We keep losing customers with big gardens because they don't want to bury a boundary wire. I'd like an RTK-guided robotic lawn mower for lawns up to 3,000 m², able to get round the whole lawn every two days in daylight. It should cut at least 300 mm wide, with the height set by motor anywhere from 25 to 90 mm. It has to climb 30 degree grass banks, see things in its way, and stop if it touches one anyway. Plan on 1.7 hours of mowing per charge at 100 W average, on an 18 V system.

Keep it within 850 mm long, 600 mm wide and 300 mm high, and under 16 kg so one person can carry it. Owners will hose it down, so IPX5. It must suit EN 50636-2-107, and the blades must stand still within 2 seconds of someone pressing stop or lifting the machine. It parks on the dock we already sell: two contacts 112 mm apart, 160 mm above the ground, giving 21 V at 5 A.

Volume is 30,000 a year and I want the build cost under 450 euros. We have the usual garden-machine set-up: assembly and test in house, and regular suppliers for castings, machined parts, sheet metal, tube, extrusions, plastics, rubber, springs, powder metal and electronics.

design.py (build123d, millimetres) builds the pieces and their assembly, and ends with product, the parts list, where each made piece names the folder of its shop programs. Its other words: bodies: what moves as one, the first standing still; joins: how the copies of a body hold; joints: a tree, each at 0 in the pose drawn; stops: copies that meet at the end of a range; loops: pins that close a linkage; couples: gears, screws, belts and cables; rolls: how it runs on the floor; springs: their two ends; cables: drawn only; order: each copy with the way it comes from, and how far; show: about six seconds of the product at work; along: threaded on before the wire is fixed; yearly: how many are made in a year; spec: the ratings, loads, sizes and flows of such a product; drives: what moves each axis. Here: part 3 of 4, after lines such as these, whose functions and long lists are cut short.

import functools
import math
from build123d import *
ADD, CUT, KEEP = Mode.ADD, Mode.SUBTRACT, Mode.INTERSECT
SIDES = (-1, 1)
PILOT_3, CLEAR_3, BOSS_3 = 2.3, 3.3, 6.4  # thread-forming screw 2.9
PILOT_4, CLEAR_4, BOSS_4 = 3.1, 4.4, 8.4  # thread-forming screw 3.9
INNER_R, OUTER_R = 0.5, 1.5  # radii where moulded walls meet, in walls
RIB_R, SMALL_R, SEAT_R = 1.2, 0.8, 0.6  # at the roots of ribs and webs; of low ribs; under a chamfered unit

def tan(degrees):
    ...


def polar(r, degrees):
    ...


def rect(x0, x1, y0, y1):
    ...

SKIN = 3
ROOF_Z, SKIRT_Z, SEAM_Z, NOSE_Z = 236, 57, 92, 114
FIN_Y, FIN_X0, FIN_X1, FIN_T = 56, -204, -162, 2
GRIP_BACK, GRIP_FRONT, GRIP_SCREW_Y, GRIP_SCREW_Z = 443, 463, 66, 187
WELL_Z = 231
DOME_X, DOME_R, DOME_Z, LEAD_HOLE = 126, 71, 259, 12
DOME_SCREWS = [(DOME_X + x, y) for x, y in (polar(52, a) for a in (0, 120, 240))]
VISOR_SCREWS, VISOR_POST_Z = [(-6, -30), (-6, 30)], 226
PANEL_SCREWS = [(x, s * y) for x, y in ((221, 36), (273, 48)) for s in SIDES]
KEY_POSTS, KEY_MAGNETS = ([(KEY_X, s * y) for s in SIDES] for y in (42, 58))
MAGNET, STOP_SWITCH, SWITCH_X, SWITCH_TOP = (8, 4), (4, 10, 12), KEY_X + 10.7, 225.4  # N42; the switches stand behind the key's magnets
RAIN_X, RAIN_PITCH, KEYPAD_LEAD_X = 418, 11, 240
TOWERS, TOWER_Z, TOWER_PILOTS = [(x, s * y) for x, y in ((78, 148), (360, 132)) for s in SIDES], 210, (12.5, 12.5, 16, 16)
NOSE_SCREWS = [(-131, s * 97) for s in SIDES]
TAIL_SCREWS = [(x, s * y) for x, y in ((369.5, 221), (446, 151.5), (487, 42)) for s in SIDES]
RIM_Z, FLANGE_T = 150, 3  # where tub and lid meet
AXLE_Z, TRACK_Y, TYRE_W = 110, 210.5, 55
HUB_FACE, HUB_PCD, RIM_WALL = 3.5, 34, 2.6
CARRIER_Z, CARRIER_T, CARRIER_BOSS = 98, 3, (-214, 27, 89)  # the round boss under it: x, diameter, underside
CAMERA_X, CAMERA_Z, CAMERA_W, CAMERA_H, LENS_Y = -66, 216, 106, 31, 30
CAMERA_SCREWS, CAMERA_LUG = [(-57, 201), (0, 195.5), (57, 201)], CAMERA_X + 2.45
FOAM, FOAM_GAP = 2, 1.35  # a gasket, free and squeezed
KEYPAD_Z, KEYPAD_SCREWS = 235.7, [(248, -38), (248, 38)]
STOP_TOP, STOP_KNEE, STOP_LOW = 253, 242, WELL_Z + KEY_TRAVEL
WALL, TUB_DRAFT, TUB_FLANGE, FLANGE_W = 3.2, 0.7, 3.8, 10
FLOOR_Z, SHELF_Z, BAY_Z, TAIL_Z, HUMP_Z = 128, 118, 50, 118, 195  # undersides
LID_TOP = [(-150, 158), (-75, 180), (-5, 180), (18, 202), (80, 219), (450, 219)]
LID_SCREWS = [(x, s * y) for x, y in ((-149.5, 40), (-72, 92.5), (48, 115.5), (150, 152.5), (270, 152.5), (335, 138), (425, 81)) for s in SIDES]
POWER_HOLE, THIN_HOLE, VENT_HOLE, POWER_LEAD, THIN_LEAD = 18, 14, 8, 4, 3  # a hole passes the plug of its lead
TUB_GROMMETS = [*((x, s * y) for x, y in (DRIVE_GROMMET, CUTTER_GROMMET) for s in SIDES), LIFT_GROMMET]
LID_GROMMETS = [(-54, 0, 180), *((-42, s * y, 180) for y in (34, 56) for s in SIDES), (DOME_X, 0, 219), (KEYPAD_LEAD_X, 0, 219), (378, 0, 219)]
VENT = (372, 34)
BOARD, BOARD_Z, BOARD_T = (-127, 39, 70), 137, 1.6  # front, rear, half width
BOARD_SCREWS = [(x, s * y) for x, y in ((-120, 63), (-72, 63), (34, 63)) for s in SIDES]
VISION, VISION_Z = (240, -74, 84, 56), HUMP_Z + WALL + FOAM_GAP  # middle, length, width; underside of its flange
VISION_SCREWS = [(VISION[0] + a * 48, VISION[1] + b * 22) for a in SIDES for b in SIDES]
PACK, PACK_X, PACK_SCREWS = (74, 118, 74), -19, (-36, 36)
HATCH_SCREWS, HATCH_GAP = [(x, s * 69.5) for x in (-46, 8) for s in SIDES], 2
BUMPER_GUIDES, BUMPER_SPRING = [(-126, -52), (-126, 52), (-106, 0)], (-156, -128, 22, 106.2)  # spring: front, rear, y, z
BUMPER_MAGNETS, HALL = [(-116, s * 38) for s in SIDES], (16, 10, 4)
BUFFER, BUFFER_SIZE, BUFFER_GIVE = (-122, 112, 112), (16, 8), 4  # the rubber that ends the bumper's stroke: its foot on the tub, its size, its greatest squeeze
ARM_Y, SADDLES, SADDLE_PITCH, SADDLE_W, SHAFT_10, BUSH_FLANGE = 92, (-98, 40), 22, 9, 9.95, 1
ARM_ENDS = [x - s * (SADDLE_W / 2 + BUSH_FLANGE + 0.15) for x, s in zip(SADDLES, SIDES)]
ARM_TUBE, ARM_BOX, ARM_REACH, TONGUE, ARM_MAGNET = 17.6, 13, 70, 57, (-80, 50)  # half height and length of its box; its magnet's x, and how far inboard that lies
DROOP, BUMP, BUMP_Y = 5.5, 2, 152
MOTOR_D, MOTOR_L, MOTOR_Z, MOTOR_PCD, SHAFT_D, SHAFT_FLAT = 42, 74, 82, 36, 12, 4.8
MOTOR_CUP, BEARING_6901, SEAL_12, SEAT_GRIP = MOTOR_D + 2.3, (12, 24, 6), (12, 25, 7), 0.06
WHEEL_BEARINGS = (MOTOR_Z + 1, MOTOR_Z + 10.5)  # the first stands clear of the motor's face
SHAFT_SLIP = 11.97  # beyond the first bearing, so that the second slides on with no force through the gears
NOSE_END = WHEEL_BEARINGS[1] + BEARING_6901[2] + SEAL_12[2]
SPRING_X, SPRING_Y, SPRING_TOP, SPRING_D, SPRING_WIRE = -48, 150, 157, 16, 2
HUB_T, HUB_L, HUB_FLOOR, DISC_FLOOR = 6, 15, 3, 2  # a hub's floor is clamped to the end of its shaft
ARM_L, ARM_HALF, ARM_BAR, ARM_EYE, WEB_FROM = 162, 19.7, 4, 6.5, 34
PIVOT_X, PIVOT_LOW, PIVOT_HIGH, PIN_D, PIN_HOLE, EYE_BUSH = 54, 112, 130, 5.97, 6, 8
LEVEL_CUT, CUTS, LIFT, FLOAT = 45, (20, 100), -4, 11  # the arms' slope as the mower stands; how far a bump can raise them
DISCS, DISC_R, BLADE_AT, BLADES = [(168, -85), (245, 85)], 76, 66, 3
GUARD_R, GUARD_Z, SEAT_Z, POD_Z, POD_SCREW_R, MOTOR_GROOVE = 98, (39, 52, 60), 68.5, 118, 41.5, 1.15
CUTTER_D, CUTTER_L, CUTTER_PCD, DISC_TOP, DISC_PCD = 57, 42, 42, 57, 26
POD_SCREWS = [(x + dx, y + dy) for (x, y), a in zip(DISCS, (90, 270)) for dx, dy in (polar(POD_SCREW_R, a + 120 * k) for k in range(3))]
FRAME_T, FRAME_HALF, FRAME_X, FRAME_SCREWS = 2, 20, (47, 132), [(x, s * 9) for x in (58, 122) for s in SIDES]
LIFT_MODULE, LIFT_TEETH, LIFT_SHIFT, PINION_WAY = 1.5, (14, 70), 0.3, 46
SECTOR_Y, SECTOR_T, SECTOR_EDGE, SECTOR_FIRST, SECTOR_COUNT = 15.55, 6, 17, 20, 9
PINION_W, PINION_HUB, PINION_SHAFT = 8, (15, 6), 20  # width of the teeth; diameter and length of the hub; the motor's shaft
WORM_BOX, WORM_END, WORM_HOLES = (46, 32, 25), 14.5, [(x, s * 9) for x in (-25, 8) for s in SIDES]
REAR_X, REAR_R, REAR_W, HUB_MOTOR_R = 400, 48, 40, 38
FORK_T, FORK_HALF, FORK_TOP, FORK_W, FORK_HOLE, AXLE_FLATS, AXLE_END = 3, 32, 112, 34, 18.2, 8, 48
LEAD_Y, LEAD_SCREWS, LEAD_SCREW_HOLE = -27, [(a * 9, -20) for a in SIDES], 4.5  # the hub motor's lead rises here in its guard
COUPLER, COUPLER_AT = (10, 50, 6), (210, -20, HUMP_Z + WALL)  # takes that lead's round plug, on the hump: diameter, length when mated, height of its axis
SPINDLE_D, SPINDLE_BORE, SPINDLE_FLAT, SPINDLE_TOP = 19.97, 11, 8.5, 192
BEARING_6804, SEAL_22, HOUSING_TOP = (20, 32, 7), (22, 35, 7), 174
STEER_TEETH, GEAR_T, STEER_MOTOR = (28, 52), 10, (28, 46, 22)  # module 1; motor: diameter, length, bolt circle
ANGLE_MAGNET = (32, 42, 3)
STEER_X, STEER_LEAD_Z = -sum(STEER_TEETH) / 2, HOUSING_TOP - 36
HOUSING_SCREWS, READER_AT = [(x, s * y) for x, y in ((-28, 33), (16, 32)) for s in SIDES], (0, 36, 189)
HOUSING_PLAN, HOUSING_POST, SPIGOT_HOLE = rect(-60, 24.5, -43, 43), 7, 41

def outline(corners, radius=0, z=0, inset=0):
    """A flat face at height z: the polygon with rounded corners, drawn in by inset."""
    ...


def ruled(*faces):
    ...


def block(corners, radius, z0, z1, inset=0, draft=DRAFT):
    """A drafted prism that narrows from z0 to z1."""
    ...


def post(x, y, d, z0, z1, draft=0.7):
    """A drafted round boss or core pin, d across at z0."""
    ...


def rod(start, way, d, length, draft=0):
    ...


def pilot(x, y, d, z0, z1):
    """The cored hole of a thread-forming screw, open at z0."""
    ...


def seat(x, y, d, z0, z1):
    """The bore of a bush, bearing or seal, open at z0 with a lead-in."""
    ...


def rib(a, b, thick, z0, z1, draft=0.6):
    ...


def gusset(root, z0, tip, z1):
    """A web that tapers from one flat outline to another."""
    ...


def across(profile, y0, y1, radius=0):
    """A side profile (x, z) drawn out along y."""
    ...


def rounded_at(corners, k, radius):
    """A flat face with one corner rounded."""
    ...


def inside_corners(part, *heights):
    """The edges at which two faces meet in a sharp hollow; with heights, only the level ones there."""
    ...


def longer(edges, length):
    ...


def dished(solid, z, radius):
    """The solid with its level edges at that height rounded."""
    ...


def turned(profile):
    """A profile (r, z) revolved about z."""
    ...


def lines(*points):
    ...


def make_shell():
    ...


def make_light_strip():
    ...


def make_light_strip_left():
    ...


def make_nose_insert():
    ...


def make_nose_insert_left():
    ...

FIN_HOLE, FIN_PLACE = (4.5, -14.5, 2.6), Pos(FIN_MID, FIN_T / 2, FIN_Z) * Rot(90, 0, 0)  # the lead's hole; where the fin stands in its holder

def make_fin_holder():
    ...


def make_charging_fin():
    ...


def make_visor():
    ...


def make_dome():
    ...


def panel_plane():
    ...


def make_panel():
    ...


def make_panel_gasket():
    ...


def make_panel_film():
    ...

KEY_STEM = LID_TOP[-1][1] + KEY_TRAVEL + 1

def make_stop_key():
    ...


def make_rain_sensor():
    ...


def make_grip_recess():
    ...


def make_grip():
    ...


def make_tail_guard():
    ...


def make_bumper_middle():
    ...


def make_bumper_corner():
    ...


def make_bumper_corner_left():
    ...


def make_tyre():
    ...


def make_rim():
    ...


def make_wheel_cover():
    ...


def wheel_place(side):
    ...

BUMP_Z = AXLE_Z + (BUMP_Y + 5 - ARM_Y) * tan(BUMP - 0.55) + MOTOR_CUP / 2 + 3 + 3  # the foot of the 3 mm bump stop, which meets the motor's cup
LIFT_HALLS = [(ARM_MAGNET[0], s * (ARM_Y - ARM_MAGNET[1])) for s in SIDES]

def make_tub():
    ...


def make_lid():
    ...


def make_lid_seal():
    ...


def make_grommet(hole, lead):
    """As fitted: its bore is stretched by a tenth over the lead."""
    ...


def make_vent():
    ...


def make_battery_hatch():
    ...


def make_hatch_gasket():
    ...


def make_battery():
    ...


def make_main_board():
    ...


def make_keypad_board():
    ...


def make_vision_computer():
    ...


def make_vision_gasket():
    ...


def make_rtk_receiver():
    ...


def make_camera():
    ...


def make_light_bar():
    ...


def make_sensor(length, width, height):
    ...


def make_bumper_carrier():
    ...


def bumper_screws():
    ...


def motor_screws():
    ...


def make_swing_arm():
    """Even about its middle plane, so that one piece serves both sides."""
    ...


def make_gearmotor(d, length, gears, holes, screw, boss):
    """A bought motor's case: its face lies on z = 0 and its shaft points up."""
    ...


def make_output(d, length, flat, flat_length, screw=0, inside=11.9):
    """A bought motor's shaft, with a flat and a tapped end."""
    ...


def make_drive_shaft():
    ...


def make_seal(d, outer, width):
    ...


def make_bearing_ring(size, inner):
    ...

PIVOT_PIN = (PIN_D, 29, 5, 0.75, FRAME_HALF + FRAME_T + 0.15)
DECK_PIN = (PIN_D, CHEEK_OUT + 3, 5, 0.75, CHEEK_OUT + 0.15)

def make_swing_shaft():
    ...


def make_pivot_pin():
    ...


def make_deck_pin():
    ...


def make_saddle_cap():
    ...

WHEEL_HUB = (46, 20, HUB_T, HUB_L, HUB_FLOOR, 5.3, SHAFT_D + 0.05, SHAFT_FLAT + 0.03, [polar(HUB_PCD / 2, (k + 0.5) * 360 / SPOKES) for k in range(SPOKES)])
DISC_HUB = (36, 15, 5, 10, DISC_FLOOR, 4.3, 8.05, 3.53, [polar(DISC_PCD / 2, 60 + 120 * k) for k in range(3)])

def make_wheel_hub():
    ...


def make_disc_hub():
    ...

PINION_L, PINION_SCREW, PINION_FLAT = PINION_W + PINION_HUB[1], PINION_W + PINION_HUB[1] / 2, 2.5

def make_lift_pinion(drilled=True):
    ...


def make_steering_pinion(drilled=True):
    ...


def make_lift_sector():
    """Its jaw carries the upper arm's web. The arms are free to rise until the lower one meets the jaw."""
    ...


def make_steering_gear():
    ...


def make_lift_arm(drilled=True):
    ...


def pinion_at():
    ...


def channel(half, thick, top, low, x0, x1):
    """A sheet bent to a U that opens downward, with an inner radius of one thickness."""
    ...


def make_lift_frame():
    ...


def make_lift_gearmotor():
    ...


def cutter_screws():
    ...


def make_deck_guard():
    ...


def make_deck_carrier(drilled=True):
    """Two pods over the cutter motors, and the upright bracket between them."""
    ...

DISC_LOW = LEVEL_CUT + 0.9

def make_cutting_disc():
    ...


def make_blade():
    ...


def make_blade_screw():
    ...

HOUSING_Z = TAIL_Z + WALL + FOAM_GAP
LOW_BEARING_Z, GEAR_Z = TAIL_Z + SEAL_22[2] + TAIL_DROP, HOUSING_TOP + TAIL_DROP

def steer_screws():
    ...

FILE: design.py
def make_steering_housing():
    (_, outer, width), flange, plate = BEARING_6804, HOUSING_Z + 3, HOUSING_TOP - 3
    x, y, top = READER_AT
    with BuildPart() as housing:
        add([post(0, 0, 38, HOUSING_Z, HOUSING_TOP, 0.55), post(STEER_X, 0, 35, HOUSING_Z, HOUSING_TOP, 0.55), rib((STEER_X, 0), (0, 0), 3.2, HOUSING_Z, HOUSING_TOP), post(x, y, 12, HOUSING_Z, top - 9, 1)])
        add([gusset(rect(-1.2, 1.2, s * 17, s * far), HOUSING_Z, rect(-0.8, 0.8, s * 17, s * near), HOUSING_TOP - 10) for s, far, near in ((-1, 40, 20), (1, 32, 31.5))])
        fillet(longer(inside_corners(housing.part), 30), SMALL_R)
        add([block(HOUSING_PLAN, 9, HOUSING_Z, flange), post(0, 0, SPIGOT_HOLE - 0.3, HOUSING_Z, TAIL_Z), post(0, 0, SPIGOT_HOLE - 0.3, HOUSING_Z, LOW_BEARING_Z + 2), post(x, y, BOSS_3 + 0.2, top - 10, top)])
        add([post(a, b, BOSS_4, HOUSING_Z, HOUSING_Z + 13) for a, b in HOUSING_SCREWS])
        fillet(inside_corners(housing.part, flange), SMALL_R - 0.1)
        add([post(a, b, HOUSING_POST, HOUSING_Z, TAIL_Z + WALL) for a, b in HOUSING_SCREWS])  # these limit the gasket's squeeze
        add([post(0, 0, SEAL_22[1] + 0.05, TAIL_Z, TAIL_Z + SEAL_22[2], 0.6), post(0, 0, outer + 1.4, TAIL_Z, LOW_BEARING_Z)], mode=CUT)
        add([seat(0, 0, outer - SEAT_GRIP, LOW_BEARING_Z, LOW_BEARING_Z + width), post(0, 0, 30.2, TAIL_Z, HOUSING_TOP, 0.55), seat(0, 0, outer - SEAT_GRIP, HOUSING_TOP, HOUSING_TOP - width)], mode=CUT)
        add(dished(post(STEER_X, 0, STEER_MOTOR[0] + 1.4, HOUSING_Z, plate, 0.55), plate, SEAT_R), mode=CUT)
        add([post(STEER_X, 0, 9, plate, HOUSING_TOP, 0), post(x, y, 7.6, HOUSING_Z, top - 11.5, 1), pilot(x, y, PILOT_3, top, top - 9)], mode=CUT)
        add([pilot(a, b, PILOT_4, TAIL_Z + WALL, HOUSING_Z + 10.5) for a, b in HOUSING_SCREWS] + [post(STEER_X + a, b, 3.4, plate, HOUSING_TOP, 0) for a, b in steer_screws()], mode=CUT)
        add(lead_window(), mode=CUT)
    return housing.part


def lead_window():
    """A slot from the mouth of the motor's bore and the flange's edge, in which the lead rises with its motor."""
    slot = lambda y, grow: Plane.XZ.offset(-y) * outline(rect(STEER_X - 3, STEER_X + 3, HOUSING_Z - 6, STEER_LEAD_Z + 4), 2.5, 0, -grow)
    return ruled(slot(-80, 0.8), slot(-11, 0))


def make_housing_gasket():
    with BuildPart() as gasket:
        with BuildSketch():
            add(outline(HOUSING_PLAN, 9))
            Circle(SPIGOT_HOLE / 2, mode=CUT)
            with Locations(*HOUSING_SCREWS):
                Circle(HOUSING_POST / 2 + 0.2, mode=CUT)
        extrude(amount=FOAM)
    return gasket.part


CLIP_Z, CLIP_GROOVE = GEAR_Z + GEAR_T + 0.25, (19, 1.3)  # DIN 471
SPINDLE = [(SPINDLE_BORE / 2, FORK_TOP - FORK_T), (FORK_HOLE / 2 - 0.1, FORK_TOP - FORK_T), (FORK_HOLE / 2 - 0.1, FORK_TOP), (SEAL_22[0] / 2, FORK_TOP), (SEAL_22[0] / 2, LOW_BEARING_Z - 0.5), (SEAL_22[0] / 2 - 0.5, LOW_BEARING_Z), (SPINDLE_D / 2, LOW_BEARING_Z),
           (SPINDLE_D / 2, CLIP_Z), (CLIP_GROOVE[0] / 2, CLIP_Z), (CLIP_GROOVE[0] / 2, CLIP_Z + CLIP_GROOVE[1]), (SPINDLE_D / 2, CLIP_Z + CLIP_GROOVE[1]), (SPINDLE_D / 2, SPINDLE_TOP - 0.6), (SPINDLE_D / 2 - 0.6, SPINDLE_TOP),
           (SPINDLE_BORE / 2 + 0.8, SPINDLE_TOP), (SPINDLE_BORE / 2, SPINDLE_TOP - 0.8)]


def make_spindle_plug():
    r, bore = SPINDLE_BORE / 2, POWER_LEAD / 2
    return turned([(bore, -8), (r - 0.6, -8), (r + 0.6, -6), (r, -5.5), (r, -4.5), (r + 0.6, -3), (r, -2.5), (r, 0), (r + 1.8, 0), (r + 1.8, 1.5), (bore, 1.5)])


def make_spindle():
    with BuildPart() as spindle:
        revolve(Plane.XZ * outline(SPINDLE), Axis.Z)
        add(block(rect(SPINDLE_FLAT, 15, -15, 15), 0, GEAR_Z, SPINDLE_TOP, draft=0), mode=CUT)
    return spindle.part


FORK_LEG = [(FORK_W / 2, FORK_TOP - 16), (13, REAR_R - 11), (-13, REAR_R - 11), (-FORK_W / 2, FORK_TOP - 16)]


def fork_slot():
    """Takes the flats of the hub motor's M10 axle."""
    half = AXLE_FLATS / 2 + 0.1
    rise = math.sqrt(25 - half**2)
    points = [Vector(x, z) for x, z in ((-half, REAR_R + rise), (-half, REAR_R - 12), (half, REAR_R - 12), (half, REAR_R + rise))]
    return Face(Wire([*lines(*points), Edge.make_three_point_arc(points[-1], (0, REAR_R + 5), points[0])]))


def make_fork():
    with BuildPart() as fork:
        add(channel(FORK_HALF, FORK_T, FORK_TOP, REAR_R - 11, -FORK_W / 2, FORK_W / 2))
        add(across([(-FORK_W / 2, FORK_TOP + 9), (FORK_W / 2, FORK_TOP + 9), *FORK_LEG], -40, 40, 4), mode=KEEP)
        extrude(Plane.XZ * fork_slot(), 40, both=True, mode=CUT)
        add([post(x, y, d, FORK_TOP, FORK_TOP - FORK_T, 0) for x, y, d in [(0, 0, FORK_HOLE), *((x, y, LEAD_SCREW_HOLE) for x, y in LEAD_SCREWS)]], mode=CUT)
    return fork.part


CROWN_Z, LEAD_BEND = FORK_TOP - FORK_T, 5 - REAR_W / 2  # the y at which the guard's bend ends


def lead_trough(depth):
    """Up beside the hub motor and over the tread to the spindle's bore. From the bend on it widens toward the fork's leg."""
    face, floor, low, top = -REAR_W / 2 - 2.3 - depth, CROWN_Z - 8.4 + depth, REAR_R + 9 - 2 * depth, CROWN_Z + depth
    edge = FORK_T + 0.1 - FORK_HALF - 16 * depth
    side = rounded_at([(edge, top), (edge + 0.55, low), (face - 0.5, low), (face, floor), (7.4 - depth, floor), (7.5 - depth, top)], 3, 7.3 + depth)
    half = [(5.3 - depth + flare, y) for flare, y in ((50 * tan(0.6), LEAD_BEND - 50), (0, LEAD_BEND), (0, 20))]
    return Solid.extrude(Plane.YZ.offset(-8) * side, (16, 0, 0)) & block([*half, *((-x, y) for x, y in half[::-1])], 0, top, low, draft=0.55)


def lead_guard_pilots():
    return [pilot(x, y, PILOT_4, CROWN_Z, CROWN_Z - 7) for x, y in LEAD_SCREWS]


def make_lead_guard():
    with BuildPart() as guard:
        add([lead_trough(0), *(post(x, y, BOSS_4, CROWN_Z, CROWN_Z - 8.4) for x, y in LEAD_SCREWS)])
        add([lead_trough(1.8), *lead_guard_pilots()], mode=CUT)
        fillet(inside_corners(guard.part).filter_by_position(Axis.X, -4, 4), INNER_R * 1.8)
    return guard.part


def make_hub_motor_axle():
    with BuildPart() as axle:
        add([post(0, 0, 10, -AXLE_END, AXLE_END, 0) & block(rect(-AXLE_FLATS / 2, AXLE_FLATS / 2, -6, 6), 0, -50, 50, draft=0), post(0, 0, 14, -FORK_HALF, FORK_HALF, 0)])
        add(post(0, 0, 62, -14, 14, 0))  # stator and planet carrier
    return axle.part


def make_hub_motor_shell():
    half, r = REAR_W / 2, HUB_MOTOR_R
    with BuildPart() as shell:
        add(turned([(7.1, -half), (r, -half), (r, half), (7.1, half), (7.1, 14.5), (32, 14.5), (32, -14.5), (7.1, -14.5)]))
        add([post(*polar(r - 4, 60 * k), 4, s * half, s * (half - 1), 0) for k in range(6) for s in SIDES], mode=CUT)
    return shell.part


def make_rear_tyre():
    half, tread = REAR_W / 2, REAR_R - 3.5
    with BuildPart() as tyre:
        add(turned([(HUB_MOTOR_R, -half), (tread - 3, -half), (tread - 0.4, -half + 4), (tread, 0), (tread - 0.4, half - 4), (tread - 3, half), (HUB_MOTOR_R, half)]))
        for s in SIDES:
            lug = ruled(*(outline([(tread - 3.5, -w), (tip, -w + 0.8), (tip, w - 0.8), (tread - 3.5, w)], 0, s * z) for z, tip, w in ((0, REAR_R, 4), (12, REAR_R - 0.3, 3.7), (half - 2, REAR_R - 3.5, 3.4))))
            add([Rot(0, 0, (k + (s > 0) / 2) * 360 / 14) * lug for k in range(14)])
    return tyre.part


def make_lead_coupler():
    """With the hub motor's plug in it."""
    d, length, axis = COUPLER
    with BuildPart() as coupler:
        add(rod((-length / 2, 0, axis), (1, 0, 0), d, length))
        add(block(rect(-10, 10, -5.5, 5.5), 1, 0, axis, draft=0))  # its clip
    return coupler.part


def make_angle_reader():
    with BuildPart() as reader:
        add(block(rect(-6, 6, -21, 5), 3, 0, 3, draft=0))
        add(post(0, 0, CLEAR_3, 0, 3, 0), mode=CUT)
    return reader.part


# Standard parts

def make_ring(bore, outer, height):
    return turned(rect(bore / 2, outer / 2, 0, height))


def make_tapping_screw(d, length):
    head, high = 1.9 * d, 0.83 * d
    with BuildPart() as screw:
        add(turned([(0, -length), (0.1 * d, -length), (d / 2, 0.8 * d - length), (d / 2, 0), (head / 2, 0), (head / 2, 0.55 * high), (head / 3, high), (0, high)]))
        add([block(rect(-a * d, a * d, -b * d, b * d), 0, high, high / 3, draft=0) for a, b in ((0.5, 0.12), (0.12, 0.5))], mode=CUT)
    return screw.part


def make_button_screw(d, length):
    head, high = 1.9 * d, 0.55 * d
    with BuildPart() as screw:
        add(turned([(0, -length), (0.39 * d, -length), (d / 2, 0.12 * d - length), (d / 2, 0), (head / 2, 0), (head / 2, 0.15 * high), (0.42 * head, 0.5 * high), (0.4 * d, high), (0, high)]))
        extrude(outline([polar(0.36 * d, 60 * k) for k in range(6)], 0, high), 0.6 * high, dir=(0, 0, -1), mode=CUT)
    return screw.part


def make_nut(d, flats, height):
    with BuildPart() as nut:
        with BuildSketch():
            RegularPolygon(flats / 2, 6, major_radius=False)
            Circle(d / 2, mode=CUT)
        extrude(amount=height)
    return nut.part


def make_lock_nut():
    with BuildPart() as nut:
        add([make_nut(10, 16, 8.4), turned([(5, 8.4), (7.5, 8.4), (7.5, 10.3), (6.4, 11.4), (5, 11.4)])])
    return nut.part


def make_clip(groove, outer, thick, mouth):
    with BuildPart() as clip:
        add(make_ring(groove, outer, thick))
        add(block([(0, -mouth / 2), (outer, -mouth * 0.7), (outer, mouth * 0.7), (0, mouth / 2)], 0, 0, thick, draft=0), mode=CUT)
    return clip.part


FLANGED_BUSH_BORE = 10  # shaft diameter
FLANGED_BUSH_OD = 12  # housing bore
FLANGED_BUSH_L = 7  # length in all, flange included
FLANGED_BUSH_FLANGE = 18  # flange diameter
FLANGED_BUSH_T = 1  # flange thickness
FLANGED_BUSH_CH = 0.8  # length of the lead-in outside


def make_flanged_bush_bush():
    with BuildPart() as bush:
        with Locations((0, 0, FLANGED_BUSH_T - FLANGED_BUSH_L)):
            Cylinder(FLANGED_BUSH_OD / 2, FLANGED_BUSH_L, align=(Align.CENTER, Align.CENTER, Align.MIN))
        chamfer(bush.edges().filter_by(GeomType.CIRCLE).sort_by(Axis.Z)[0], FLANGED_BUSH_CH, FLANGED_BUSH_CH * math.tan(math.radians(30)), reference=bush.faces().filter_by(GeomType.CYLINDER)[0])
        Cylinder(FLANGED_BUSH_FLANGE / 2, FLANGED_BUSH_T, align=(Align.CENTER, Align.CENTER, Align.MIN))
        Cylinder(FLANGED_BUSH_BORE / 2, 3 * FLANGED_BUSH_L, mode=Mode.SUBTRACT)
        rims = bush.edges().filter_by(GeomType.CIRCLE)
        chamfer(rims.group_by(Axis.Z)[-1].sort_by(SortBy.RADIUS)[0], 0.3 * FLANGED_BUSH_T)
        fillet(rims.group_by(Axis.Z)[-1].sort_by(SortBy.RADIUS)[-1], 0.2 * FLANGED_BUSH_T)
    return bush.part


EXTERNAL_CIRCLIP_T = 1.2  # ring thickness
EXTERNAL_CIRCLIP_LUG = 4  # height of the lugs, across the ring
EXTERNAL_CIRCLIP_B = 2.6  # ring's width opposite the gap
EXTERNAL_CIRCLIP_HOLE = 2  # plier holes
EXTERNAL_CIRCLIP_WIDE = 4  # width of a lug, along the ring
EXTERNAL_CIRCLIP_GROOVE = 19  # groove diameter
EXTERNAL_CIRCLIP_GAP = 3.6  # gap between the lugs, fitted


def make_external_circlip_ring():
    inner = EXTERNAL_CIRCLIP_GROOVE / 2  # it sits on the groove's floor
    across = EXTERNAL_CIRCLIP_GAP / 2 + EXTERNAL_CIRCLIP_WIDE / 2  # from the middle to a plier hole
    with BuildPart() as ring:
        with BuildSketch() as flat:
            with Locations((0, 0.2 * EXTERNAL_CIRCLIP_B)):
                Circle(inner + 0.8 * EXTERNAL_CIRCLIP_B)  # off centre: the ring thins towards its lugs
            with Locations((-across, -0.6 * inner), (across, -0.6 * inner)):
                Rectangle(EXTERNAL_CIRCLIP_WIDE, inner + EXTERNAL_CIRCLIP_LUG, align=(Align.CENTER, Align.MAX))
            Circle(inner + EXTERNAL_CIRCLIP_LUG, mode=Mode.INTERSECT)
            Circle(inner, mode=Mode.SUBTRACT)
            Rectangle(EXTERNAL_CIRCLIP_GAP, inner + 2 * EXTERNAL_CIRCLIP_LUG, align=(Align.CENTER, Align.MAX), mode=Mode.SUBTRACT)
            fillet(flat.vertices(), 0.15 * EXTERNAL_CIRCLIP_B)
            down = math.sqrt((inner + EXTERNAL_CIRCLIP_LUG - EXTERNAL_CIRCLIP_HOLE) ** 2 - across**2)
            with Locations((-across, -down), (across, -down)):
                Circle(EXTERNAL_CIRCLIP_HOLE / 2, mode=Mode.SUBTRACT)  # for the pliers
        extrude(amount=EXTERNAL_CIRCLIP_T)
    return ring.part


SOLDER_TAG_HOLE = 3.2  # screw hole
SOLDER_TAG_RING = 5.5  # ring's outside diameter
SOLDER_TAG_T = 0.3  # sheet thickness
SOLDER_TAG_BEND = 4.5  # from the screw to the bend
SOLDER_TAG_TAIL = 7.5  # from the bend to the tail's end
SOLDER_TAG_WIDE = 3  # tail width
SOLDER_TAG_EYE = 1.4  # wire eye
SOLDER_TAG_ANGLE = 0  # the tail's rise from flat


def make_solder_tag_tag():
    with BuildPart() as tag:
        Cylinder(SOLDER_TAG_RING / 2, SOLDER_TAG_T, align=(Align.CENTER, Align.CENTER, Align.MIN))
        with Locations((SOLDER_TAG_BEND / 2, 0, SOLDER_TAG_T / 2)):
            Box(SOLDER_TAG_BEND, SOLDER_TAG_WIDE, SOLDER_TAG_T)
        with Locations(Location((SOLDER_TAG_BEND, 0, SOLDER_TAG_T / 2), (90, 0, 0))):
            Cylinder(SOLDER_TAG_T / 2, SOLDER_TAG_WIDE)  # rounds the bend
        with Locations(Location((SOLDER_TAG_BEND, 0, SOLDER_TAG_T / 2), (0, -SOLDER_TAG_ANGLE, 0))):
            with Locations(((SOLDER_TAG_TAIL - SOLDER_TAG_WIDE / 2) / 2, 0, 0)):
                Box(SOLDER_TAG_TAIL - SOLDER_TAG_WIDE / 2, SOLDER_TAG_WIDE, SOLDER_TAG_T)
            with Locations((SOLDER_TAG_TAIL - SOLDER_TAG_WIDE / 2, 0, 0)):
                Cylinder(SOLDER_TAG_WIDE / 2, SOLDER_TAG_T)
                Cylinder(SOLDER_TAG_EYE / 2, 3 * SOLDER_TAG_T, mode=Mode.SUBTRACT)
        Cylinder(SOLDER_TAG_HOLE / 2, 3 * SOLDER_TAG_T, mode=Mode.SUBTRACT)
    return tag.part


def make_o_ring(bore, cord):
    return Solid.make_torus((bore + cord) / 2, cord / 2)


COILS = {  # outer diameter, wire, active coils, free and fitted length
    "suspension": (SPRING_D, SPRING_WIRE, 5.5, 41, SPRING_TOP - AXLE_Z - ARM_BOX + 0.5),
    "bumper": (10, 0.9, 7, 33, BUMPER_SPRING[1] - BUMPER_SPRING[0]),
    "key": (9.6, 0.7, 6, 25, STOP_TOP - 2 - WELL_Z),
}


def make_coil(name):
    outer, wire, _, _, fitted = COILS[name]
    return make_ring(outer - 2 * wire, outer, fitted)


# Places

def up(x, y, z):
    return Pos(x, y, z)


def down(x, y, z):
    return Pos(x, y, z) * Rot(180, 0, 0)


def along_y(x, y, z, side):
    """The piece's z points to that side."""
    return Pos(x, y, z) * Rot(-90 * side, 0, 0)


def along_x(x, y, z, side):
    return Pos(x, y, z) * Rot(0, 90 * side, 0)


def arm_place(side):
    return along_y(0, side * ARM_Y, AXLE_Z, side)


def shaft_place(side):
    """On the front gearmotor's face."""
    return wheel_place(side) * Pos(0, 0, ARM_Y + MOTOR_Z - TRACK_Y)


def lift_place(z):
    return Pos(PIVOT_X, 0, z) * Rot(0, -LIFT, 0)


def lift_angle(cut):
    return math.degrees(math.asin((cut - LEVEL_CUT) / ARM_L))


DECK_X, DECK_Z = polar(ARM_L, LIFT)
DECK = Pos(DECK_X - ARM_L, 0, DECK_Z)
STEER = Pos(REAR_X, 0, 0)
DISC_PLACES = [DECK * Pos(x, y) * Rot(0, 0, turn) for (x, y), turn in zip(DISCS, (5, 65))]
BLADE_PLACES = [disc * Rot(0, 0, k * 360 / BLADES) * Pos(BLADE_AT, 0) for disc in DISC_PLACES for k in range(BLADES)]
WORM = along_y(pinion_at()[0], FRAME_HALF + FRAME_T, pinion_at()[1], -1)
MESH = (SECTOR_FIRST + LIFT - PINION_WAY) * LIFT_TEETH[1] / LIFT_TEETH[0]  # from the line of centres to a sector tooth, as the pinion turns
LIFT_PINION = WORM * Rot(0, 0, PINION_WAY + 180 - MESH - 180 / LIFT_TEETH[0])
STEER_PINION = STEER * Pos(STEER_X, 0, HOUSING_TOP - 3) * Rot(0, 0, 180 + 180 / STEER_TEETH[0])
HUB_SHAFT, DISC_SHAFT = TRACK_Y + HUB_FACE - HUB_FLOOR - ARM_Y - MOTOR_Z, SEAT_Z - DISC_TOP - DISC_FLOOR
HATCH_Z = BAY_Z - HATCH_GAP
KEY_TIP = WELL_Z - SKIN
SWING_PLACES = [along_x(sum(SADDLES) / 2, s * ARM_Y, AXLE_Z, 1) for s in SIDES]
SADDLE_PLACES = [Pos(x, s * ARM_Y, AXLE_Z) * Rot(0, 0, 90) for s in SIDES for x in SADDLES]
EYE_PLACES = [lift_place(z) * along_y(x, s * (ARM_HALF - ARM_BAR), 0, s) for z in (PIVOT_HIGH, PIVOT_LOW) for s in SIDES for x in (0, ARM_L)]
PINION_PLACES = [LIFT_PINION * up(0, 0, 5.6), STEER_PINION * down(0, 0, 3.3 + PINION_L)]

if __name__ == "__main__":
    tyre, rim, cover, wheel_hub, arm = make_tyre(), make_rim(), make_wheel_cover(), make_wheel_hub(), make_swing_arm()
    holder, fin, lift_arm, disc, disc_hub, blade = make_fin_holder(), make_charging_fin(), make_lift_arm(), make_cutting_disc(), make_disc_hub(), make_blade()
    drive_case = make_gearmotor(MOTOR_D, MOTOR_L, 40, motor_screws(), 3, SHAFT_D + 0.2)
    drive_shaft = make_drive_shaft()
    cutter_case = make_gearmotor(CUTTER_D, CUTTER_L, 9, cutter_screws(), 4, 8.2)
    cutter_shaft = make_output(8, DISC_SHAFT, 3.5, DISC_HUB[3] - DISC_FLOOR + 0.8, 4)
    small_shaft = make_output(6, PINION_SHAFT, PINION_FLAT, PINION_SHAFT - 3)
    bush, cap, hall, blade_screw, grommet, small_grommet = make_flanged_bush_bush(), make_saddle_cap(), make_sensor(*HALL), make_blade_screw(), make_grommet(POWER_HOLE, POWER_LEAD), make_grommet(THIN_HOLE, THIN_LEAD)
    t4, t4_long, t4_short, t3, t3_long, t3_short = (make_tapping_screw(*size) for size in ((3.9, 13), (3.9, 16), (3.9, 9.5), (2.9, 9.5), (2.9, 13), (3, 8)))
    m3x6, m3x8, m3x10, m4x8, m4x10, m5x12 = (make_button_screw(*size) for size in ((3, 6), (3, 8), (3, 10), (4, 8), (4, 10), (5, 12)))
    clip_5, magnet, set_screw = make_clip(5, 11, 0.7, 4.1), post(0, 0, MAGNET[0], 0, MAGNET[1], 0), turned([(0, -4), (1.15, -4), (1.5, -3.6), (1.5, 0), (0.8, 0), (0.8, -1.5), (0, -1.5)])
    wheel_outer, wheel_inner, steer_outer, steer_inner = (make_bearing_ring(size, inner) for size in (BEARING_6901, BEARING_6804) for inner in (False, True))
    wheel_seal, pivot_pin, deck_pin, o_ring = make_seal(SHAFT_SLIP, *SEAL_12[1:]), make_pivot_pin(), make_deck_pin(), make_o_ring(68, 2)
    big_spring, bumper_spring, key_spring = (make_coil(name) for name in COILS)
    washer_3, washer_4, washer_5, sealing_washer = (make_ring(*size) for size in ((3.2, 9, 0.8), (4.3, 12, 1), (5.3, 15, 1), (4.1, 9, 1)))
    nut_3, nut_10, thread_insert, clinch_nut = make_nut(3, 5.5, 2.4), make_lock_nut(), turned(rect(2, 2.5, -6, 0)), turned([(2, -0.9), (2.7, -0.9), (2.7, 0), (3.95, 0), (3.95, 2), (2, 2)])
    swing_shaft, stop_switch, eye_bush, buffer = make_swing_shaft(), make_sensor(*STOP_SWITCH), make_ring(PIN_HOLE, EYE_BUSH, ARM_BAR), post(0, 0, BUFFER_SIZE[0], 0, -BUFFER_SIZE[1], 10)
    bearing_heights = (LOW_BEARING_Z, HOUSING_TOP - BEARING_6804[2])
    assembly = Compound(children=[
        Location() * make_tub(),  # Tub-1
        Location() * make_lid(),  # Lid-1
        Location() * make_lid_seal(),  # Lid seal-1
        *[up(x, y, RIM_Z + FLANGE_T) * t4 for x, y in LID_SCREWS],  # Lid screw
        *[up(x, y, HUMP_Z) * grommet for x, y in TUB_GROMMETS],  # Grommet
        *[DECK * up(x, y, POD_Z - WALL) * grommet for x, y in DISCS],  # Grommet
        up(KEYPAD_LEAD_X, 0, WELL_Z - WALL) * small_grommet,  # Small grommet-1
        *[up(x, y, z - WALL) * small_grommet for x, y, z in LID_GROMMETS],  # Small grommet
        up(*VENT, LID_TOP[-1][1] - WALL) * make_vent(),  # Vent-1
        Location() * make_battery_hatch(),  # Battery hatch-1
        up(0, 0, HATCH_Z) * make_hatch_gasket(),  # Hatch gasket-1
        up(PACK_X, 0, HATCH_Z) * make_battery(),  # Battery-1
        *[down(PACK_X, y, HATCH_Z - WALL) * sealing_washer for y in PACK_SCREWS],  # Sealing washer
        *[down(PACK_X, y, HATCH_Z - WALL - 1) * m4x10 for y in PACK_SCREWS],  # Battery screw
        *[down(x, y, HATCH_Z - WALL) * t4 for x, y in HATCH_SCREWS],  # Hatch screw
        up(0, 0, BOARD_Z) * make_main_board(),  # Main board-1
        *[up(x, y, BOARD_Z + BOARD_T) * t3_short for x, y in BOARD_SCREWS],  # Board screw
        up(*VISION[:2], VISION_Z) * make_vision_computer(),  # Vision computer-1
        up(*VISION[:2], HUMP_Z + WALL) * make_vision_gasket(),  # Vision gasket-1
        *[up(x, y, VISION_Z + 2) * t3 for x, y in VISION_SCREWS],  # Vision screw
        *[up(x, y, SHELF_Z + WALL) * hall for x, y in BUMPER_MAGNETS + LIFT_HALLS],  # Hall sensor
        *[down(SWITCH_X, y, SWITCH_TOP) * stop_switch for _, y in KEY_MAGNETS],  # Stop switch
        Location() * make_shell(),  # Shell-1
        *[down(x, y, TOWER_Z - FLANGE_T) * t4 for x, y in TOWERS],  # Shell screw
        *[down(x, y, RIM_Z - TUB_FLANGE) * t4_long for x, y in NOSE_SCREWS],  # Nose screw
        Location() * make_light_strip(),  # Light strip right-1
        Location() * make_light_strip_left(),  # Light strip left-1
        Location() * make_light_bar(),  # Light bar right-1
        Location() * make_light_bar().mirror(Plane.XZ),  # Light bar left-1
        Location() * make_nose_insert(),  # Nose insert right-1
        Location() * make_nose_insert_left(),  # Nose insert left-1
        *[Pos(0, s * FIN_Y) * holder for s in SIDES],  # Fin holder
        *[Pos(0, s * FIN_Y) * FIN_PLACE * fin for s in SIDES],  # Charging fin
        Location() * make_visor(),  # Visor-1
        Location() * make_camera(),  # Camera-1
        *[along_x(CAMERA_X, y, z, -1) * m3x8 for y, z in CAMERA_SCREWS],  # Camera screw
        *[down(x, y, VISOR_POST_Z - SKIN) * t3 for x, y in VISOR_SCREWS],  # Visor screw
        up(DOME_X, 0, ROOF_Z) * make_dome(),  # Dome-1
        up(DOME_X, 0, ROOF_Z) * make_rtk_receiver(),  # RTK receiver-1
        *[down(x, y, ROOF_Z - SKIN) * t3 for x, y in DOME_SCREWS],  # Dome screw
        Location() * make_panel(),  # Panel-1
        up(0, 0, ROOF_Z) * make_panel_gasket(),  # Panel gasket-1
        panel_plane().location * make_panel_film(),  # Panel film-1
        up(0, 0, KEYPAD_Z) * make_keypad_board(),  # Keypad board-1
        *[down(x, y, KEYPAD_Z) * t3_short for x, y in KEYPAD_SCREWS],  # Keypad screw
        *[down(x, y, KEY_TIP) * t3 for x, y in PANEL_SCREWS],  # Panel screw
        Location() * make_stop_key(),  # Stop key-1
        *[up(x, y, WELL_Z) * key_spring for x, y in KEY_POSTS],  # Key spring
        *[down(x, y, KEY_TIP) * washer_3 for x, y in KEY_POSTS],  # Key washer
        *[down(x, y, KEY_TIP - 0.8) * t3 for x, y in KEY_POSTS],  # Key screw
        *[up(x, y, KEY_STEM) * magnet for x, y in KEY_MAGNETS],  # Magnet
        up(RAIN_X, 0, ROOF_Z) * make_rain_sensor(),  # Rain sensor-1
        *[up(RAIN_X, s * RAIN_PITCH / 2, ROOF_Z + 1) * m3x8 for s in SIDES],  # Rain electrode
        *[down(RAIN_X, s * RAIN_PITCH / 2, ROOF_Z - SKIN) * Rot(0, 0, 180) * make_solder_tag_tag() for s in SIDES],  # Electrode tag
        *[down(RAIN_X, s * RAIN_PITCH / 2, ROOF_Z - SKIN - SOLDER_TAG_T) * nut_3 for s in SIDES],  # Electrode nut
        Location() * make_grip_recess(),  # Grip recess-1
        Location() * make_grip(),  # Grip-1
        *[along_x(GRIP_BACK - 2.8, s * GRIP_SCREW_Y, GRIP_SCREW_Z, -1) * t4_long for s in SIDES],  # Grip screw
        Location() * make_tail_guard(),  # Tail guard-1
        *[down(x, y, SEAM_Z - 2.5) * t3 for x, y in TAIL_SCREWS],  # Tail screw
        Location() * make_bumper_carrier(),  # Bumper carrier-1
        Location() * make_bumper_middle(),  # Bumper middle-1

        Location() * make_bumper_corner(),  # Bumper corner right-1
        Location() * make_bumper_corner_left(),  # Bumper corner left-1
        *[down(x, y, CARRIER_Z) * t3 for x, y in bumper_screws()],  # Bumper screw
        *[up(x, y, SHELF_Z - 2 - MAGNET[1]) * magnet for x, y in BUMPER_MAGNETS],  # Magnet
        *[Pos(BUFFER[0] + 0.35, s * BUFFER[1], BUFFER[2]) * Rot(0, 89.4, 0) * buffer for s in SIDES],  # Bumper buffer
        *[along_x(BUMPER_SPRING[0], s * BUMPER_SPRING[2], BUMPER_SPRING[3], 1) * bumper_spring for s in SIDES],  # Bumper spring
        *[down(x, y, CARRIER_Z - 0.1) * washer_4 for x, y in BUMPER_GUIDES],  # Guide washer
        *[down(x, y, CARRIER_Z - 1.1) * t3 for x, y in BUMPER_GUIDES],  # Guide screw
        *[place * swing_shaft for place in SWING_PLACES],  # Swing shaft
        *[place * cap for place in SADDLE_PLACES],  # Saddle cap
        *[place * down(a * SADDLE_PITCH / 2, 0, -4) * t3_long for place in SADDLE_PLACES for a in SIDES],  # Saddle screw
        *[up(SPRING_X, s * SPRING_Y, SPRING_TOP - COILS["suspension"][-1]) * big_spring for s in SIDES],  # Suspension spring
        *[up(0, s * BUMP_Y, BUMP_Z) * post(0, 0, 10, 0, -3, 15) for s in SIDES],  # Bump stop
        *[arm_place(s) * arm for s in SIDES],  # Swing arm
        *[along_x(x, s * ARM_Y, AXLE_Z, end) * bush for x, end in zip(ARM_ENDS, SIDES) for s in SIDES],  # Arm bush
        *[up(x, y, AXLE_Z - MAGNET[1] / 2) * magnet for x, y in LIFT_HALLS],  # Arm magnet
        *[arm_place(s) * up(0, 0, MOTOR_Z) * drive_case for s in SIDES],  # Drive motor
        *[arm_place(s) * up(x, y, MOTOR_Z + 4) * m3x10 for s in SIDES for x, y in motor_screws()],  # Drive screw
        *[arm_place(s) * up(0, 0, z) * wheel_outer for z in WHEEL_BEARINGS for s in SIDES],  # Wheel bearing outer
        *[arm_place(s) * up(0, 0, z) * wheel_inner for z in WHEEL_BEARINGS for s in SIDES],  # Wheel bearing inner
        *[arm_place(s) * down(0, 0, NOSE_END) * wheel_seal for s in SIDES],  # Wheel seal
        *[shaft_place(s) * drive_shaft for s in SIDES],  # Drive shaft
        *[wheel_place(s) * down(0, 0, HUB_FACE) * wheel_hub for s in SIDES],  # Wheel hub
        *[wheel_place(s) * up(0, 0, HUB_FACE) * washer_5 for s in SIDES],  # Hub washer
        *[wheel_place(s) * up(0, 0, HUB_FACE + 1) * m5x12 for s in SIDES],  # Hub screw
        *[wheel_place(s) * rim for s in SIDES],  # Rim
        *[wheel_place(s) * tyre for s in SIDES],  # Tyre
        *[wheel_place(s) * up(x, y, HUB_FACE + 3) * m4x8 for s in SIDES for x, y in WHEEL_HUB[-1]],  # Wheel screw
        *[wheel_place(s) * cover for s in SIDES],  # Wheel cover
        Location() * make_lift_frame(),  # Lift frame-1
        *[down(x, y, HUMP_Z - FRAME_T) * clinch_nut for x, y in FRAME_SCREWS],  # Frame nut
        *[up(x, y, HUMP_Z + WALL) * sealing_washer for x, y in FRAME_SCREWS],  # Sealing washer
        *[up(x, y, HUMP_Z + WALL + 1) * m4x10 for x, y in FRAME_SCREWS],  # Frame screw
        WORM * Rot(0, 0, 180) * make_lift_gearmotor(),  # Lift motor-1
        *[WORM * up(-x, y, FRAME_T) * m3x6 for x, y in WORM_HOLES],  # Lift motor screw
        LIFT_PINION * small_shaft,  # Lift shaft-1
        PINION_PLACES[0] * make_lift_pinion(),  # Lift pinion-1
        *[place * along_x(PINION_FLAT + 4, 0, PINION_SCREW, 1) * set_screw for place in PINION_PLACES],  # Pinion screw
        lift_place(PIVOT_HIGH) * along_y(0, SECTOR_Y, 0, -1) * make_lift_sector(),  # Lift sector-1
        along_y(PIVOT_X, SECTOR_Y - SECTOR_T - 0.1, PIVOT_HIGH, -1) * make_ring(6.4, 12, 25),  # Sector spacer-1
        *[lift_place(z) * lift_arm for z in (PIVOT_HIGH, PIVOT_LOW)],  # Lift arm
        *[place * eye_bush for place in EYE_PLACES],  # Eye bush
        *[along_y(PIVOT_X, 0, z, 1) * pivot_pin for z in (PIVOT_HIGH, PIVOT_LOW)],  # Pivot pin
        *[along_y(PIVOT_X, s * (PIVOT_PIN[-1] + 0.025), z, s) * clip_5 for z in (PIVOT_HIGH, PIVOT_LOW) for s in SIDES],  # Pivot clip
        *[DECK * along_y(PIVOT_X + ARM_L, 0, z, 1) * deck_pin for z in (PIVOT_HIGH, PIVOT_LOW)],  # Deck pin
        *[DECK * along_y(PIVOT_X + ARM_L, s * (DECK_PIN[-1] + 0.025), z, s) * clip_5 for z in (PIVOT_HIGH, PIVOT_LOW) for s in SIDES],  # Deck clip
        DECK * make_deck_guard(),  # Deck guard-1
        DECK * make_deck_carrier(),  # Deck carrier-1
        *[DECK * up(x, y, SEAT_Z + 0.75) * o_ring for x, y in DISCS],  # Pod seal
        *[DECK * up(x, y, SEAT_Z - MOTOR_GROOVE / 2) * make_o_ring(50, 1.5) for x, y in DISCS],  # Motor seal
        *[DECK * up(x, y, SEAT_Z + 3) * t3 for x, y in POD_SCREWS],  # Pod screw
        *[DECK * down(x, y, SEAT_Z) * cutter_case for x, y in DISCS],  # Cutter motor
        *[DECK * down(x, y, SEAT_Z) * up(a, b, 2.6) * m4x8 for x, y in DISCS for a, b in cutter_screws()],  # Cutter screw
        *[place * down(0, 0, SEAT_Z) * cutter_shaft for place in DISC_PLACES],  # Cutter shaft
        *[place * up(0, 0, DISC_TOP) * disc_hub for place in DISC_PLACES],  # Disc hub
        *[place * down(0, 0, DISC_TOP) * washer_4 for place in DISC_PLACES],  # Disc hub washer
        *[place * down(0, 0, DISC_TOP - 1) * m4x10 for place in DISC_PLACES],  # Disc hub screw
        *[place * disc for place in DISC_PLACES],  # Cutting disc
        *[place * down(x, y, DISC_TOP - 2.6) * m4x8 for place in DISC_PLACES for x, y in DISC_HUB[-1]],  # Disc screw
        *[place * down(0, 0, DISC_LOW) * thread_insert for place in BLADE_PLACES],  # Blade insert
        *[place * up(0, 0, LEVEL_CUT - 0.1) * blade for place in BLADE_PLACES],  # Blade
        *[place * down(0, 0, DISC_LOW) * blade_screw for place in BLADE_PLACES],  # Blade screw
        STEER * make_steering_housing(),  # Steering housing-1
        STEER * up(0, 0, TAIL_Z + WALL) * make_housing_gasket(),  # Housing gasket-1
        *[STEER * down(x, y, TAIL_Z) * t4 for x, y in HOUSING_SCREWS],  # Housing screw
        STEER * up(0, 0, TAIL_Z) * make_seal(*SEAL_22),  # Spindle seal-1
        *[STEER * up(0, 0, z) * steer_outer for z in bearing_heights],  # Steering bearing outer
        *[STEER * up(0, 0, z) * steer_inner for z in bearing_heights],  # Steering bearing inner
        STEER * up(STEER_X, 0, HOUSING_TOP - 3) * make_gearmotor(*STEER_MOTOR[:2], 24, steer_screws(), 3, 6.2),  # Steering motor-1
        *[STEER * up(STEER_X + x, y, HOUSING_TOP) * m3x8 for x, y in steer_screws()],  # Steering motor screw
        STEER_PINION * small_shaft,  # Steering shaft-1
        PINION_PLACES[1] * make_steering_pinion(),  # Steering pinion-1
        STEER * up(0, 0, GEAR_Z) * make_steering_gear(),  # Steering gear-1
        STEER * up(0, 0, GEAR_Z + GEAR_T - ANGLE_MAGNET[2]) * make_ring(*ANGLE_MAGNET),  # Angle magnet-1
        STEER * up(*READER_AT) * make_angle_reader(),  # Angle reader-1
        STEER * up(*READER_AT) * up(0, 0, 3) * t3,  # Reader screw-1
        STEER * up(0, 0, CLIP_Z) * make_external_circlip_ring(),  # Spindle circlip-1
        STEER * make_spindle(),  # Spindle-1
        STEER * up(0, 0, SPINDLE_TOP) * make_spindle_plug(),  # Spindle plug-1
        STEER * make_fork(),  # Fork-1
        STEER * make_lead_guard(),  # Lead guard-1
        *[STEER * up(x, y, FORK_TOP) * t4_short for x, y in LEAD_SCREWS],  # Lead guard screw
        along_y(REAR_X, 0, REAR_R, 1) * make_hub_motor_axle(),  # Hub motor axle-1
        along_y(REAR_X, 0, REAR_R, 1) * make_hub_motor_shell(),  # Hub motor shell-1
        along_y(REAR_X, 0, REAR_R, 1) * Rot(0, 0, 90) * make_rear_tyre(),  # Rear tyre-1
        *[along_y(REAR_X, s * (FORK_HALF + FORK_T), REAR_R, s) * nut_10 for s in SIDES],  # Axle nut
        up(*COUPLER_AT) * make_lead_coupler(),  # Lead coupler-1
    ])


def copies(name, first, last=None):
    return [f"{name}-{k}" for k in (range(first, last + 1) if last else range(1, first + 1))]


def one(*names, k=1):
    return [f"{name}-{k}" for name in names]


def nth(name, k, count):
    """The k-th set of count copies."""
    return copies(name, (k - 1) * count + 1, k * count)


def made(material, finish, **more):
    return {"material": material, "finish": finish, **more}


def unit(name, material, finish, grams, **more):
    return {"bought": name, "material": material, "finish": finish, "grams": grams, **more}


def tapped(d, pitch, holes, z0, z1):
    return [{"male": False, "d": d, "pitch": pitch, "from": [x, y, z0], "to": [x, y, z1]} for x, y in holes]


def point(place, *p):
    return list((place * Pos(*p)).position)


def put(names, way=None, travel=None, **more):
    return {"put": [names] if isinstance(names, str) else names, **({"from": list(way), "travel": travel} if way else {}), **more}


UP, DOWN, FRONT, BACK, LEFT, RIGHT = (0, 0, 1), (0, 0, -1), (-1, 0, 0), (1, 0, 0), (0, -1, 0), (0, 1, 0)
GREY, DARK, BLACK, ORANGE = "#c6c8ca plastic", "#3c3a3c plastic", "#161618 plastic", "#f58a2c plastic"
DRIVE = "brushless planetary gear motor 42 mm, 18 V 35 W, 80:1, 40 rpm, 5 N m, Hall sensors, sealed"
CUTTER = "brushless motor 57 mm, 18 V 60 W, 2800 rpm, 0.2 N m, Hall sensors, two sealed 608 bearings"
WORM_UNIT = "worm gear motor 18 V 2 W, 2 rpm, 1.5 N m, 46 x 32, pulse counter and home switch, sealed"
STEER_UNIT = "brushless planetary gear motor 28 mm, 18 V 8 W, 90:1, 28 rpm, 1.55 N m, Hall sensors"
HUB_UNIT = "geared brushless hub motor 76 mm, 18 V 36 W, 20:1, 95 rpm, 2.4 N m, Hall sensors, two sealed bearings, lead with a round 10 mm plug"
PINION_THREAD = [{"male": False, "d": 3, "pitch": 0.5, "from": [PINION_HUB[0] / 2, 0, PINION_SCREW], "to": [PINION_FLAT, 0, PINION_SCREW]}]
# The gaskets are closed-cell EPDM, and both boards are lacquered against damp
MADE = {
    "Tub": made("ABS", BLACK), "Lid": made("ABS", BLACK), "Battery hatch": made("ABS", BLACK),
    **{f"{name} gasket": made("foam", "black rubber") for name in ("Hatch", "Housing", "Panel", "Vision")},
    "Main board": made("FR4", "green"), "Keypad board": made("FR4", "green"),
    "Shell": made("ASA", GREY), "Tail guard": made("ASA", GREY), "Dome": made("ASA", GREY), "Grip": made("ASA", GREY), "Grip recess": made("ASA", BLACK),
    "Light strip right": made("PC", "white plastic"), "Light strip left": made("PC", "white plastic"),
    "Nose insert right": made("ASA", DARK), "Nose insert left": made("ASA", DARK),
    "Fin holder": made("ASA", BLACK), "Charging fin": made("brass C260", "nickel"), "Visor": made("ASA", "#4a4648 plastic", inside=BLACK),
    "Panel": made("ASA", DARK), "Panel film": made("PET", DARK, flexible=True), "Stop key": made("ASA", "#e8201a plastic"), "Rain sensor": made("ASA", BLACK),
    "Bumper carrier": made("PA6-GF30", BLACK), "Bumper middle": made("PP", DARK), "Bumper corner right": made("PP", DARK), "Bumper corner left": made("PP", DARK),
    "Key spring": made("stainless steel 304", "steel"), "Bumper spring": made("stainless steel 304", "steel"), "Suspension spring": made("spring steel", "zinc steel"),
    "Swing shaft": made("stainless steel 420", "steel"), "Saddle cap": made("PA6-GF30", BLACK), "Swing arm": made("PA6-GF30", BLACK),
    "Wheel hub": made("sintered stainless steel", "steel", threads=tapped(4, 0.7, WHEEL_HUB[-1], 0, HUB_T)),
    "Rim": made("ASA", ORANGE), "Tyre": made("rubber EPDM", "black rubber"), "Wheel cover": made("ASA", "#b4b6b8 plastic"),
    "Lift frame": made("galvanised steel DX51D", "zinc steel"), "Lift pinion": made("sintered stainless steel", "steel", threads=PINION_THREAD), "Lift sector": made("sintered stainless steel", "steel"),
    "Lift arm": made("PA6-GF30", "#8c8c90 plastic"), "Pivot pin": made("stainless steel 304", "steel"), "Deck pin": made("stainless steel 304", "steel"),
    "Deck guard": made("PP-GF30", BLACK), "Deck carrier": made("PA6-GF30", DARK), "Cutting disc": made("PA6-GF30", DARK),
    "Disc hub": made("sintered stainless steel", "steel", threads=tapped(4, 0.7, DISC_HUB[-1], 0, DISC_HUB[2])), "Blade": made("stainless steel 420", "steel"),
    "Steering housing": made("PA6-GF30", BLACK), "Steering pinion": made("sintered steel", "steel", threads=PINION_THREAD), "Steering gear": made("sintered steel", "steel"),
    "Spindle": made("stainless steel 304", "steel"), "Fork": made("stainless steel 304", "steel"), "Lead guard": made("PA6-GF30", BLACK), "Rear tyre": made("rubber EPDM", "black rubber"),
}
# Screws, nuts and E-clips outside the tub are stainless, every metric screw has a nylon locking patch, and the bearings are sealed (2RS)
STANDARD = {
    "TAPPING 3.9x13": ["Lid screw", "Hatch screw", "Shell screw", "Housing screw"], "TAPPING 3.9x16": ["Nose screw", "Grip screw"], "TAPPING 3.9x9.5": ["Lead guard screw"],
    "TAPPING 2.9x9.5": ["Vision screw", "Visor screw", "Dome screw", "Panel screw", "Key screw", "Tail screw", "Bumper screw", "Guide screw", "Pod screw", "Reader screw"],
    "TAPPING 2.9x13": ["Saddle screw"], "TAPPING 3x8": ["Board screw", "Keypad screw"],
    "ISO7380 M3x6": ["Lift motor screw"], "ISO7380 M3x8": ["Camera screw", "Steering motor screw", "Rain electrode"], "ISO7380 M3x10": ["Drive screw"], "ISO4026 M3x4": ["Pinion screw"],
    "ISO7380 M4x8": ["Wheel screw", "Cutter screw", "Disc screw"], "ISO7380 M4x10": ["Battery screw", "Frame screw", "Disc hub screw"], "ISO7380 M5x12": ["Hub screw"],
    "ISO4032 M3": ["Electrode nut"], "ISO7040 M10": ["Axle nut"], "CLINCH M4": ["Frame nut"], "INSERT M4x6": ["Blade insert"],
    "DIN6799 5": ["Pivot clip", "Deck clip"], "MAGNET 8x4": ["Magnet", "Arm magnet"], "FOOT 10x3": ["Bump stop"], "FOOT 16x8": ["Bumper buffer"], "ORING 68x2": ["Pod seal"], "ORING 50x1.5": ["Motor seal"],
    "BEARING 6901": ["Wheel bearing outer", "Wheel bearing inner"], "BEARING 6804": ["Steering bearing outer", "Steering bearing inner"],
}
BRIGHT = ("Camera screw", "Rain electrode")
UNITS = {
    "Lid seal": unit("silicone sealing cord 2.5 mm, 40 Shore A, joined to a ring", "silicone", "grey rubber", 9),
    **{name: unit(f"split sealing grommet EPDM for a {hole} mm hole, 3.2 mm panel, closes round a {lead} mm lead", "rubber EPDM", "black rubber", grams)
       for name, hole, lead, grams in (("Grommet", POWER_HOLE, POWER_LEAD, 1.8), ("Small grommet", THIN_HOLE, THIN_LEAD, 1.1))},
    "Spindle plug": unit("split ribbed sealing plug EPDM for an 11 mm bore, closes round a 4 mm lead", "rubber EPDM", "black rubber", 1),
    "Sealing washer": unit("sealing washer M4, 9 x 1, stainless with a bonded EPDM face", "stainless steel", "steel", 0.3),
    "Vent": unit("snap-in membrane vent for an 8 mm hole", "TPE", "black rubber", 0.8),
    "Battery": unit("lithium-ion battery pack 18 V 15 Ah, 5S3P 21700, with 30 A protection board, thermistor and socket", "ABS", "#2a56b8 plastic", 1450, threads=tapped(4, 0.7, [(0, y) for y in PACK_SCREWS], 0, 8)),
    "Vision computer": unit("vision computer module 5 TOPS, 5 V 5 W, with Wi-Fi, Bluetooth and a finned heat spreader with a sealing flange", "aluminium", "aluminium", 165),
    "RTK receiver": unit("RTK GNSS receiver with stacked patch antenna, 5 V 0.8 W, sealed", "ceramic", "#c8b89a plastic", 110),
    "Camera": unit("stereo camera module, 60 mm base, with lamp, 5 V 1.5 W, sealed", "PC", BLACK, 95,
                   threads=[{"male": False, "d": 3, "pitch": 0.5, "from": [CAMERA_LUG, y, z], "to": [CAMERA_LUG + 8, y, z]} for y, z in CAMERA_SCREWS]),
    "Light bar right": unit("sealed LED strip 18 V 1 W, self-adhesive", "silicone", "white plastic", 3), "Light bar left": unit("sealed LED strip 18 V 1 W, self-adhesive, lead at the other end", "silicone", "white plastic", 3),
    "Hall sensor": unit("potted linear Hall sensor 3.3 V, 15 mV a mT to 85 mT, self-adhesive", "ABS", BLACK, 2),
    "Stop switch": unit("potted unipolar Hall switch 3.3 V, output high only above 3.5 mT of one pole, low below 2.5 mT, element 1.6 mm from its tip", "ABS", "white plastic", 1),
    "Angle reader": unit("absolute magnetic angle reader 3.3 V, 12 bit, with an output for the field's strength", "PBT", BLACK, 3), "Angle magnet": unit("bonded ring magnet 42 x 32 x 3", "ferrite", "dark grey", 8),
    **{name: unit(f"large or penny washer ISO7093 {size}, stainless", "stainless steel", "steel", grams) for name, size, grams in (
        ("Key washer", "M3, 9 x 0.8", 0.35), ("Guide washer", "M4, 12 x 1", 0.8), ("Disc hub washer", "M4, 12 x 1", 0.8), ("Hub washer", "M5, 15 x 1", 1.2))},
    "Electrode tag": unit("solder tag M3, straight", "brass, tinned", "tinned", 0.105),
    "Sector spacer": unit("round spacer M6 x 25, bore 6.4, outside 12, nylon", "PA6", "white plastic", 2.3),
    "Eye bush": unit("plain bush 6 x 8 x 4, plastic", "filled pa6 with solid lubricant", "dark grey plastic", 0.12),
    "Arm bush": unit("flanged plain bush 10 x 12 x 7, flange 18, plastic", "filled pa6 with solid lubricant", "dark grey plastic", 0.56),
    "Spindle circlip": unit("shaft circlip DIN 471 20 x 1.2, groove 19 x 1.3", "spring steel", "blackened spring steel", 1.308),
    "Wheel seal": unit("rotary shaft seal 12 x 25 x 7, type A, nbr", "rubber NBR", "black rubber", 4), "Spindle seal": unit("rotary shaft seal 22 x 35 x 7, type A, nbr", "rubber NBR", "black rubber", 7),
    "Blade screw": unit("mower blade shoulder screw M4 x 6, stainless", "stainless steel", "steel", 1.8, threads=[{"male": True, "d": 4, "pitch": 0.7, "from": [0, 0, 0], "to": [0, 0, -6]}]),
    "Drive motor": unit(DRIVE, "steel", "steel", 590, threads=tapped(3, 0.5, motor_screws(), 0, -7)),
    "Drive shaft": unit(DRIVE, "steel", "steel", 35, threads=tapped(5, 0.8, [(0, 0)], HUB_SHAFT, HUB_SHAFT - 12)),
    "Cutter motor": unit(CUTTER, "aluminium", "aluminium", 440, threads=tapped(4, 0.7, cutter_screws(), 0, -7)),
    "Cutter shaft": unit(CUTTER, "steel", "steel", 9, threads=tapped(4, 0.7, [(0, 0)], DISC_SHAFT, DISC_SHAFT - 12)),
    "Lift motor": unit(WORM_UNIT, "zinc alloy", "zinc steel", 155, threads=tapped(3, 0.5, WORM_HOLES, 0, -5)), "Lift shaft": unit(WORM_UNIT, "steel", "steel", 6),
    "Steering motor": unit(STEER_UNIT, "steel", "steel", 150, threads=tapped(3, 0.5, steer_screws(), 0, -7)), "Steering shaft": unit(STEER_UNIT, "steel", "steel", 6),
    "Hub motor axle": unit(HUB_UNIT, "steel", "steel", 430, threads=[{"male": True, "d": 10, "pitch": 1.5, "from": [0, 0, s * FORK_HALF], "to": [0, 0, s * AXLE_END]} for s in SIDES]),
    "Hub motor shell": unit(HUB_UNIT, "aluminium", "black paint", 270),
    "Lead coupler": unit("in-line round 8-pole socket for the hub motor's 10 mm plug, in a self-adhesive clip, with a lead to a Micro-Fit 3.0 plug", "PVC", BLACK, 8),
}

NAMES = {1: "left", 2: "right"}
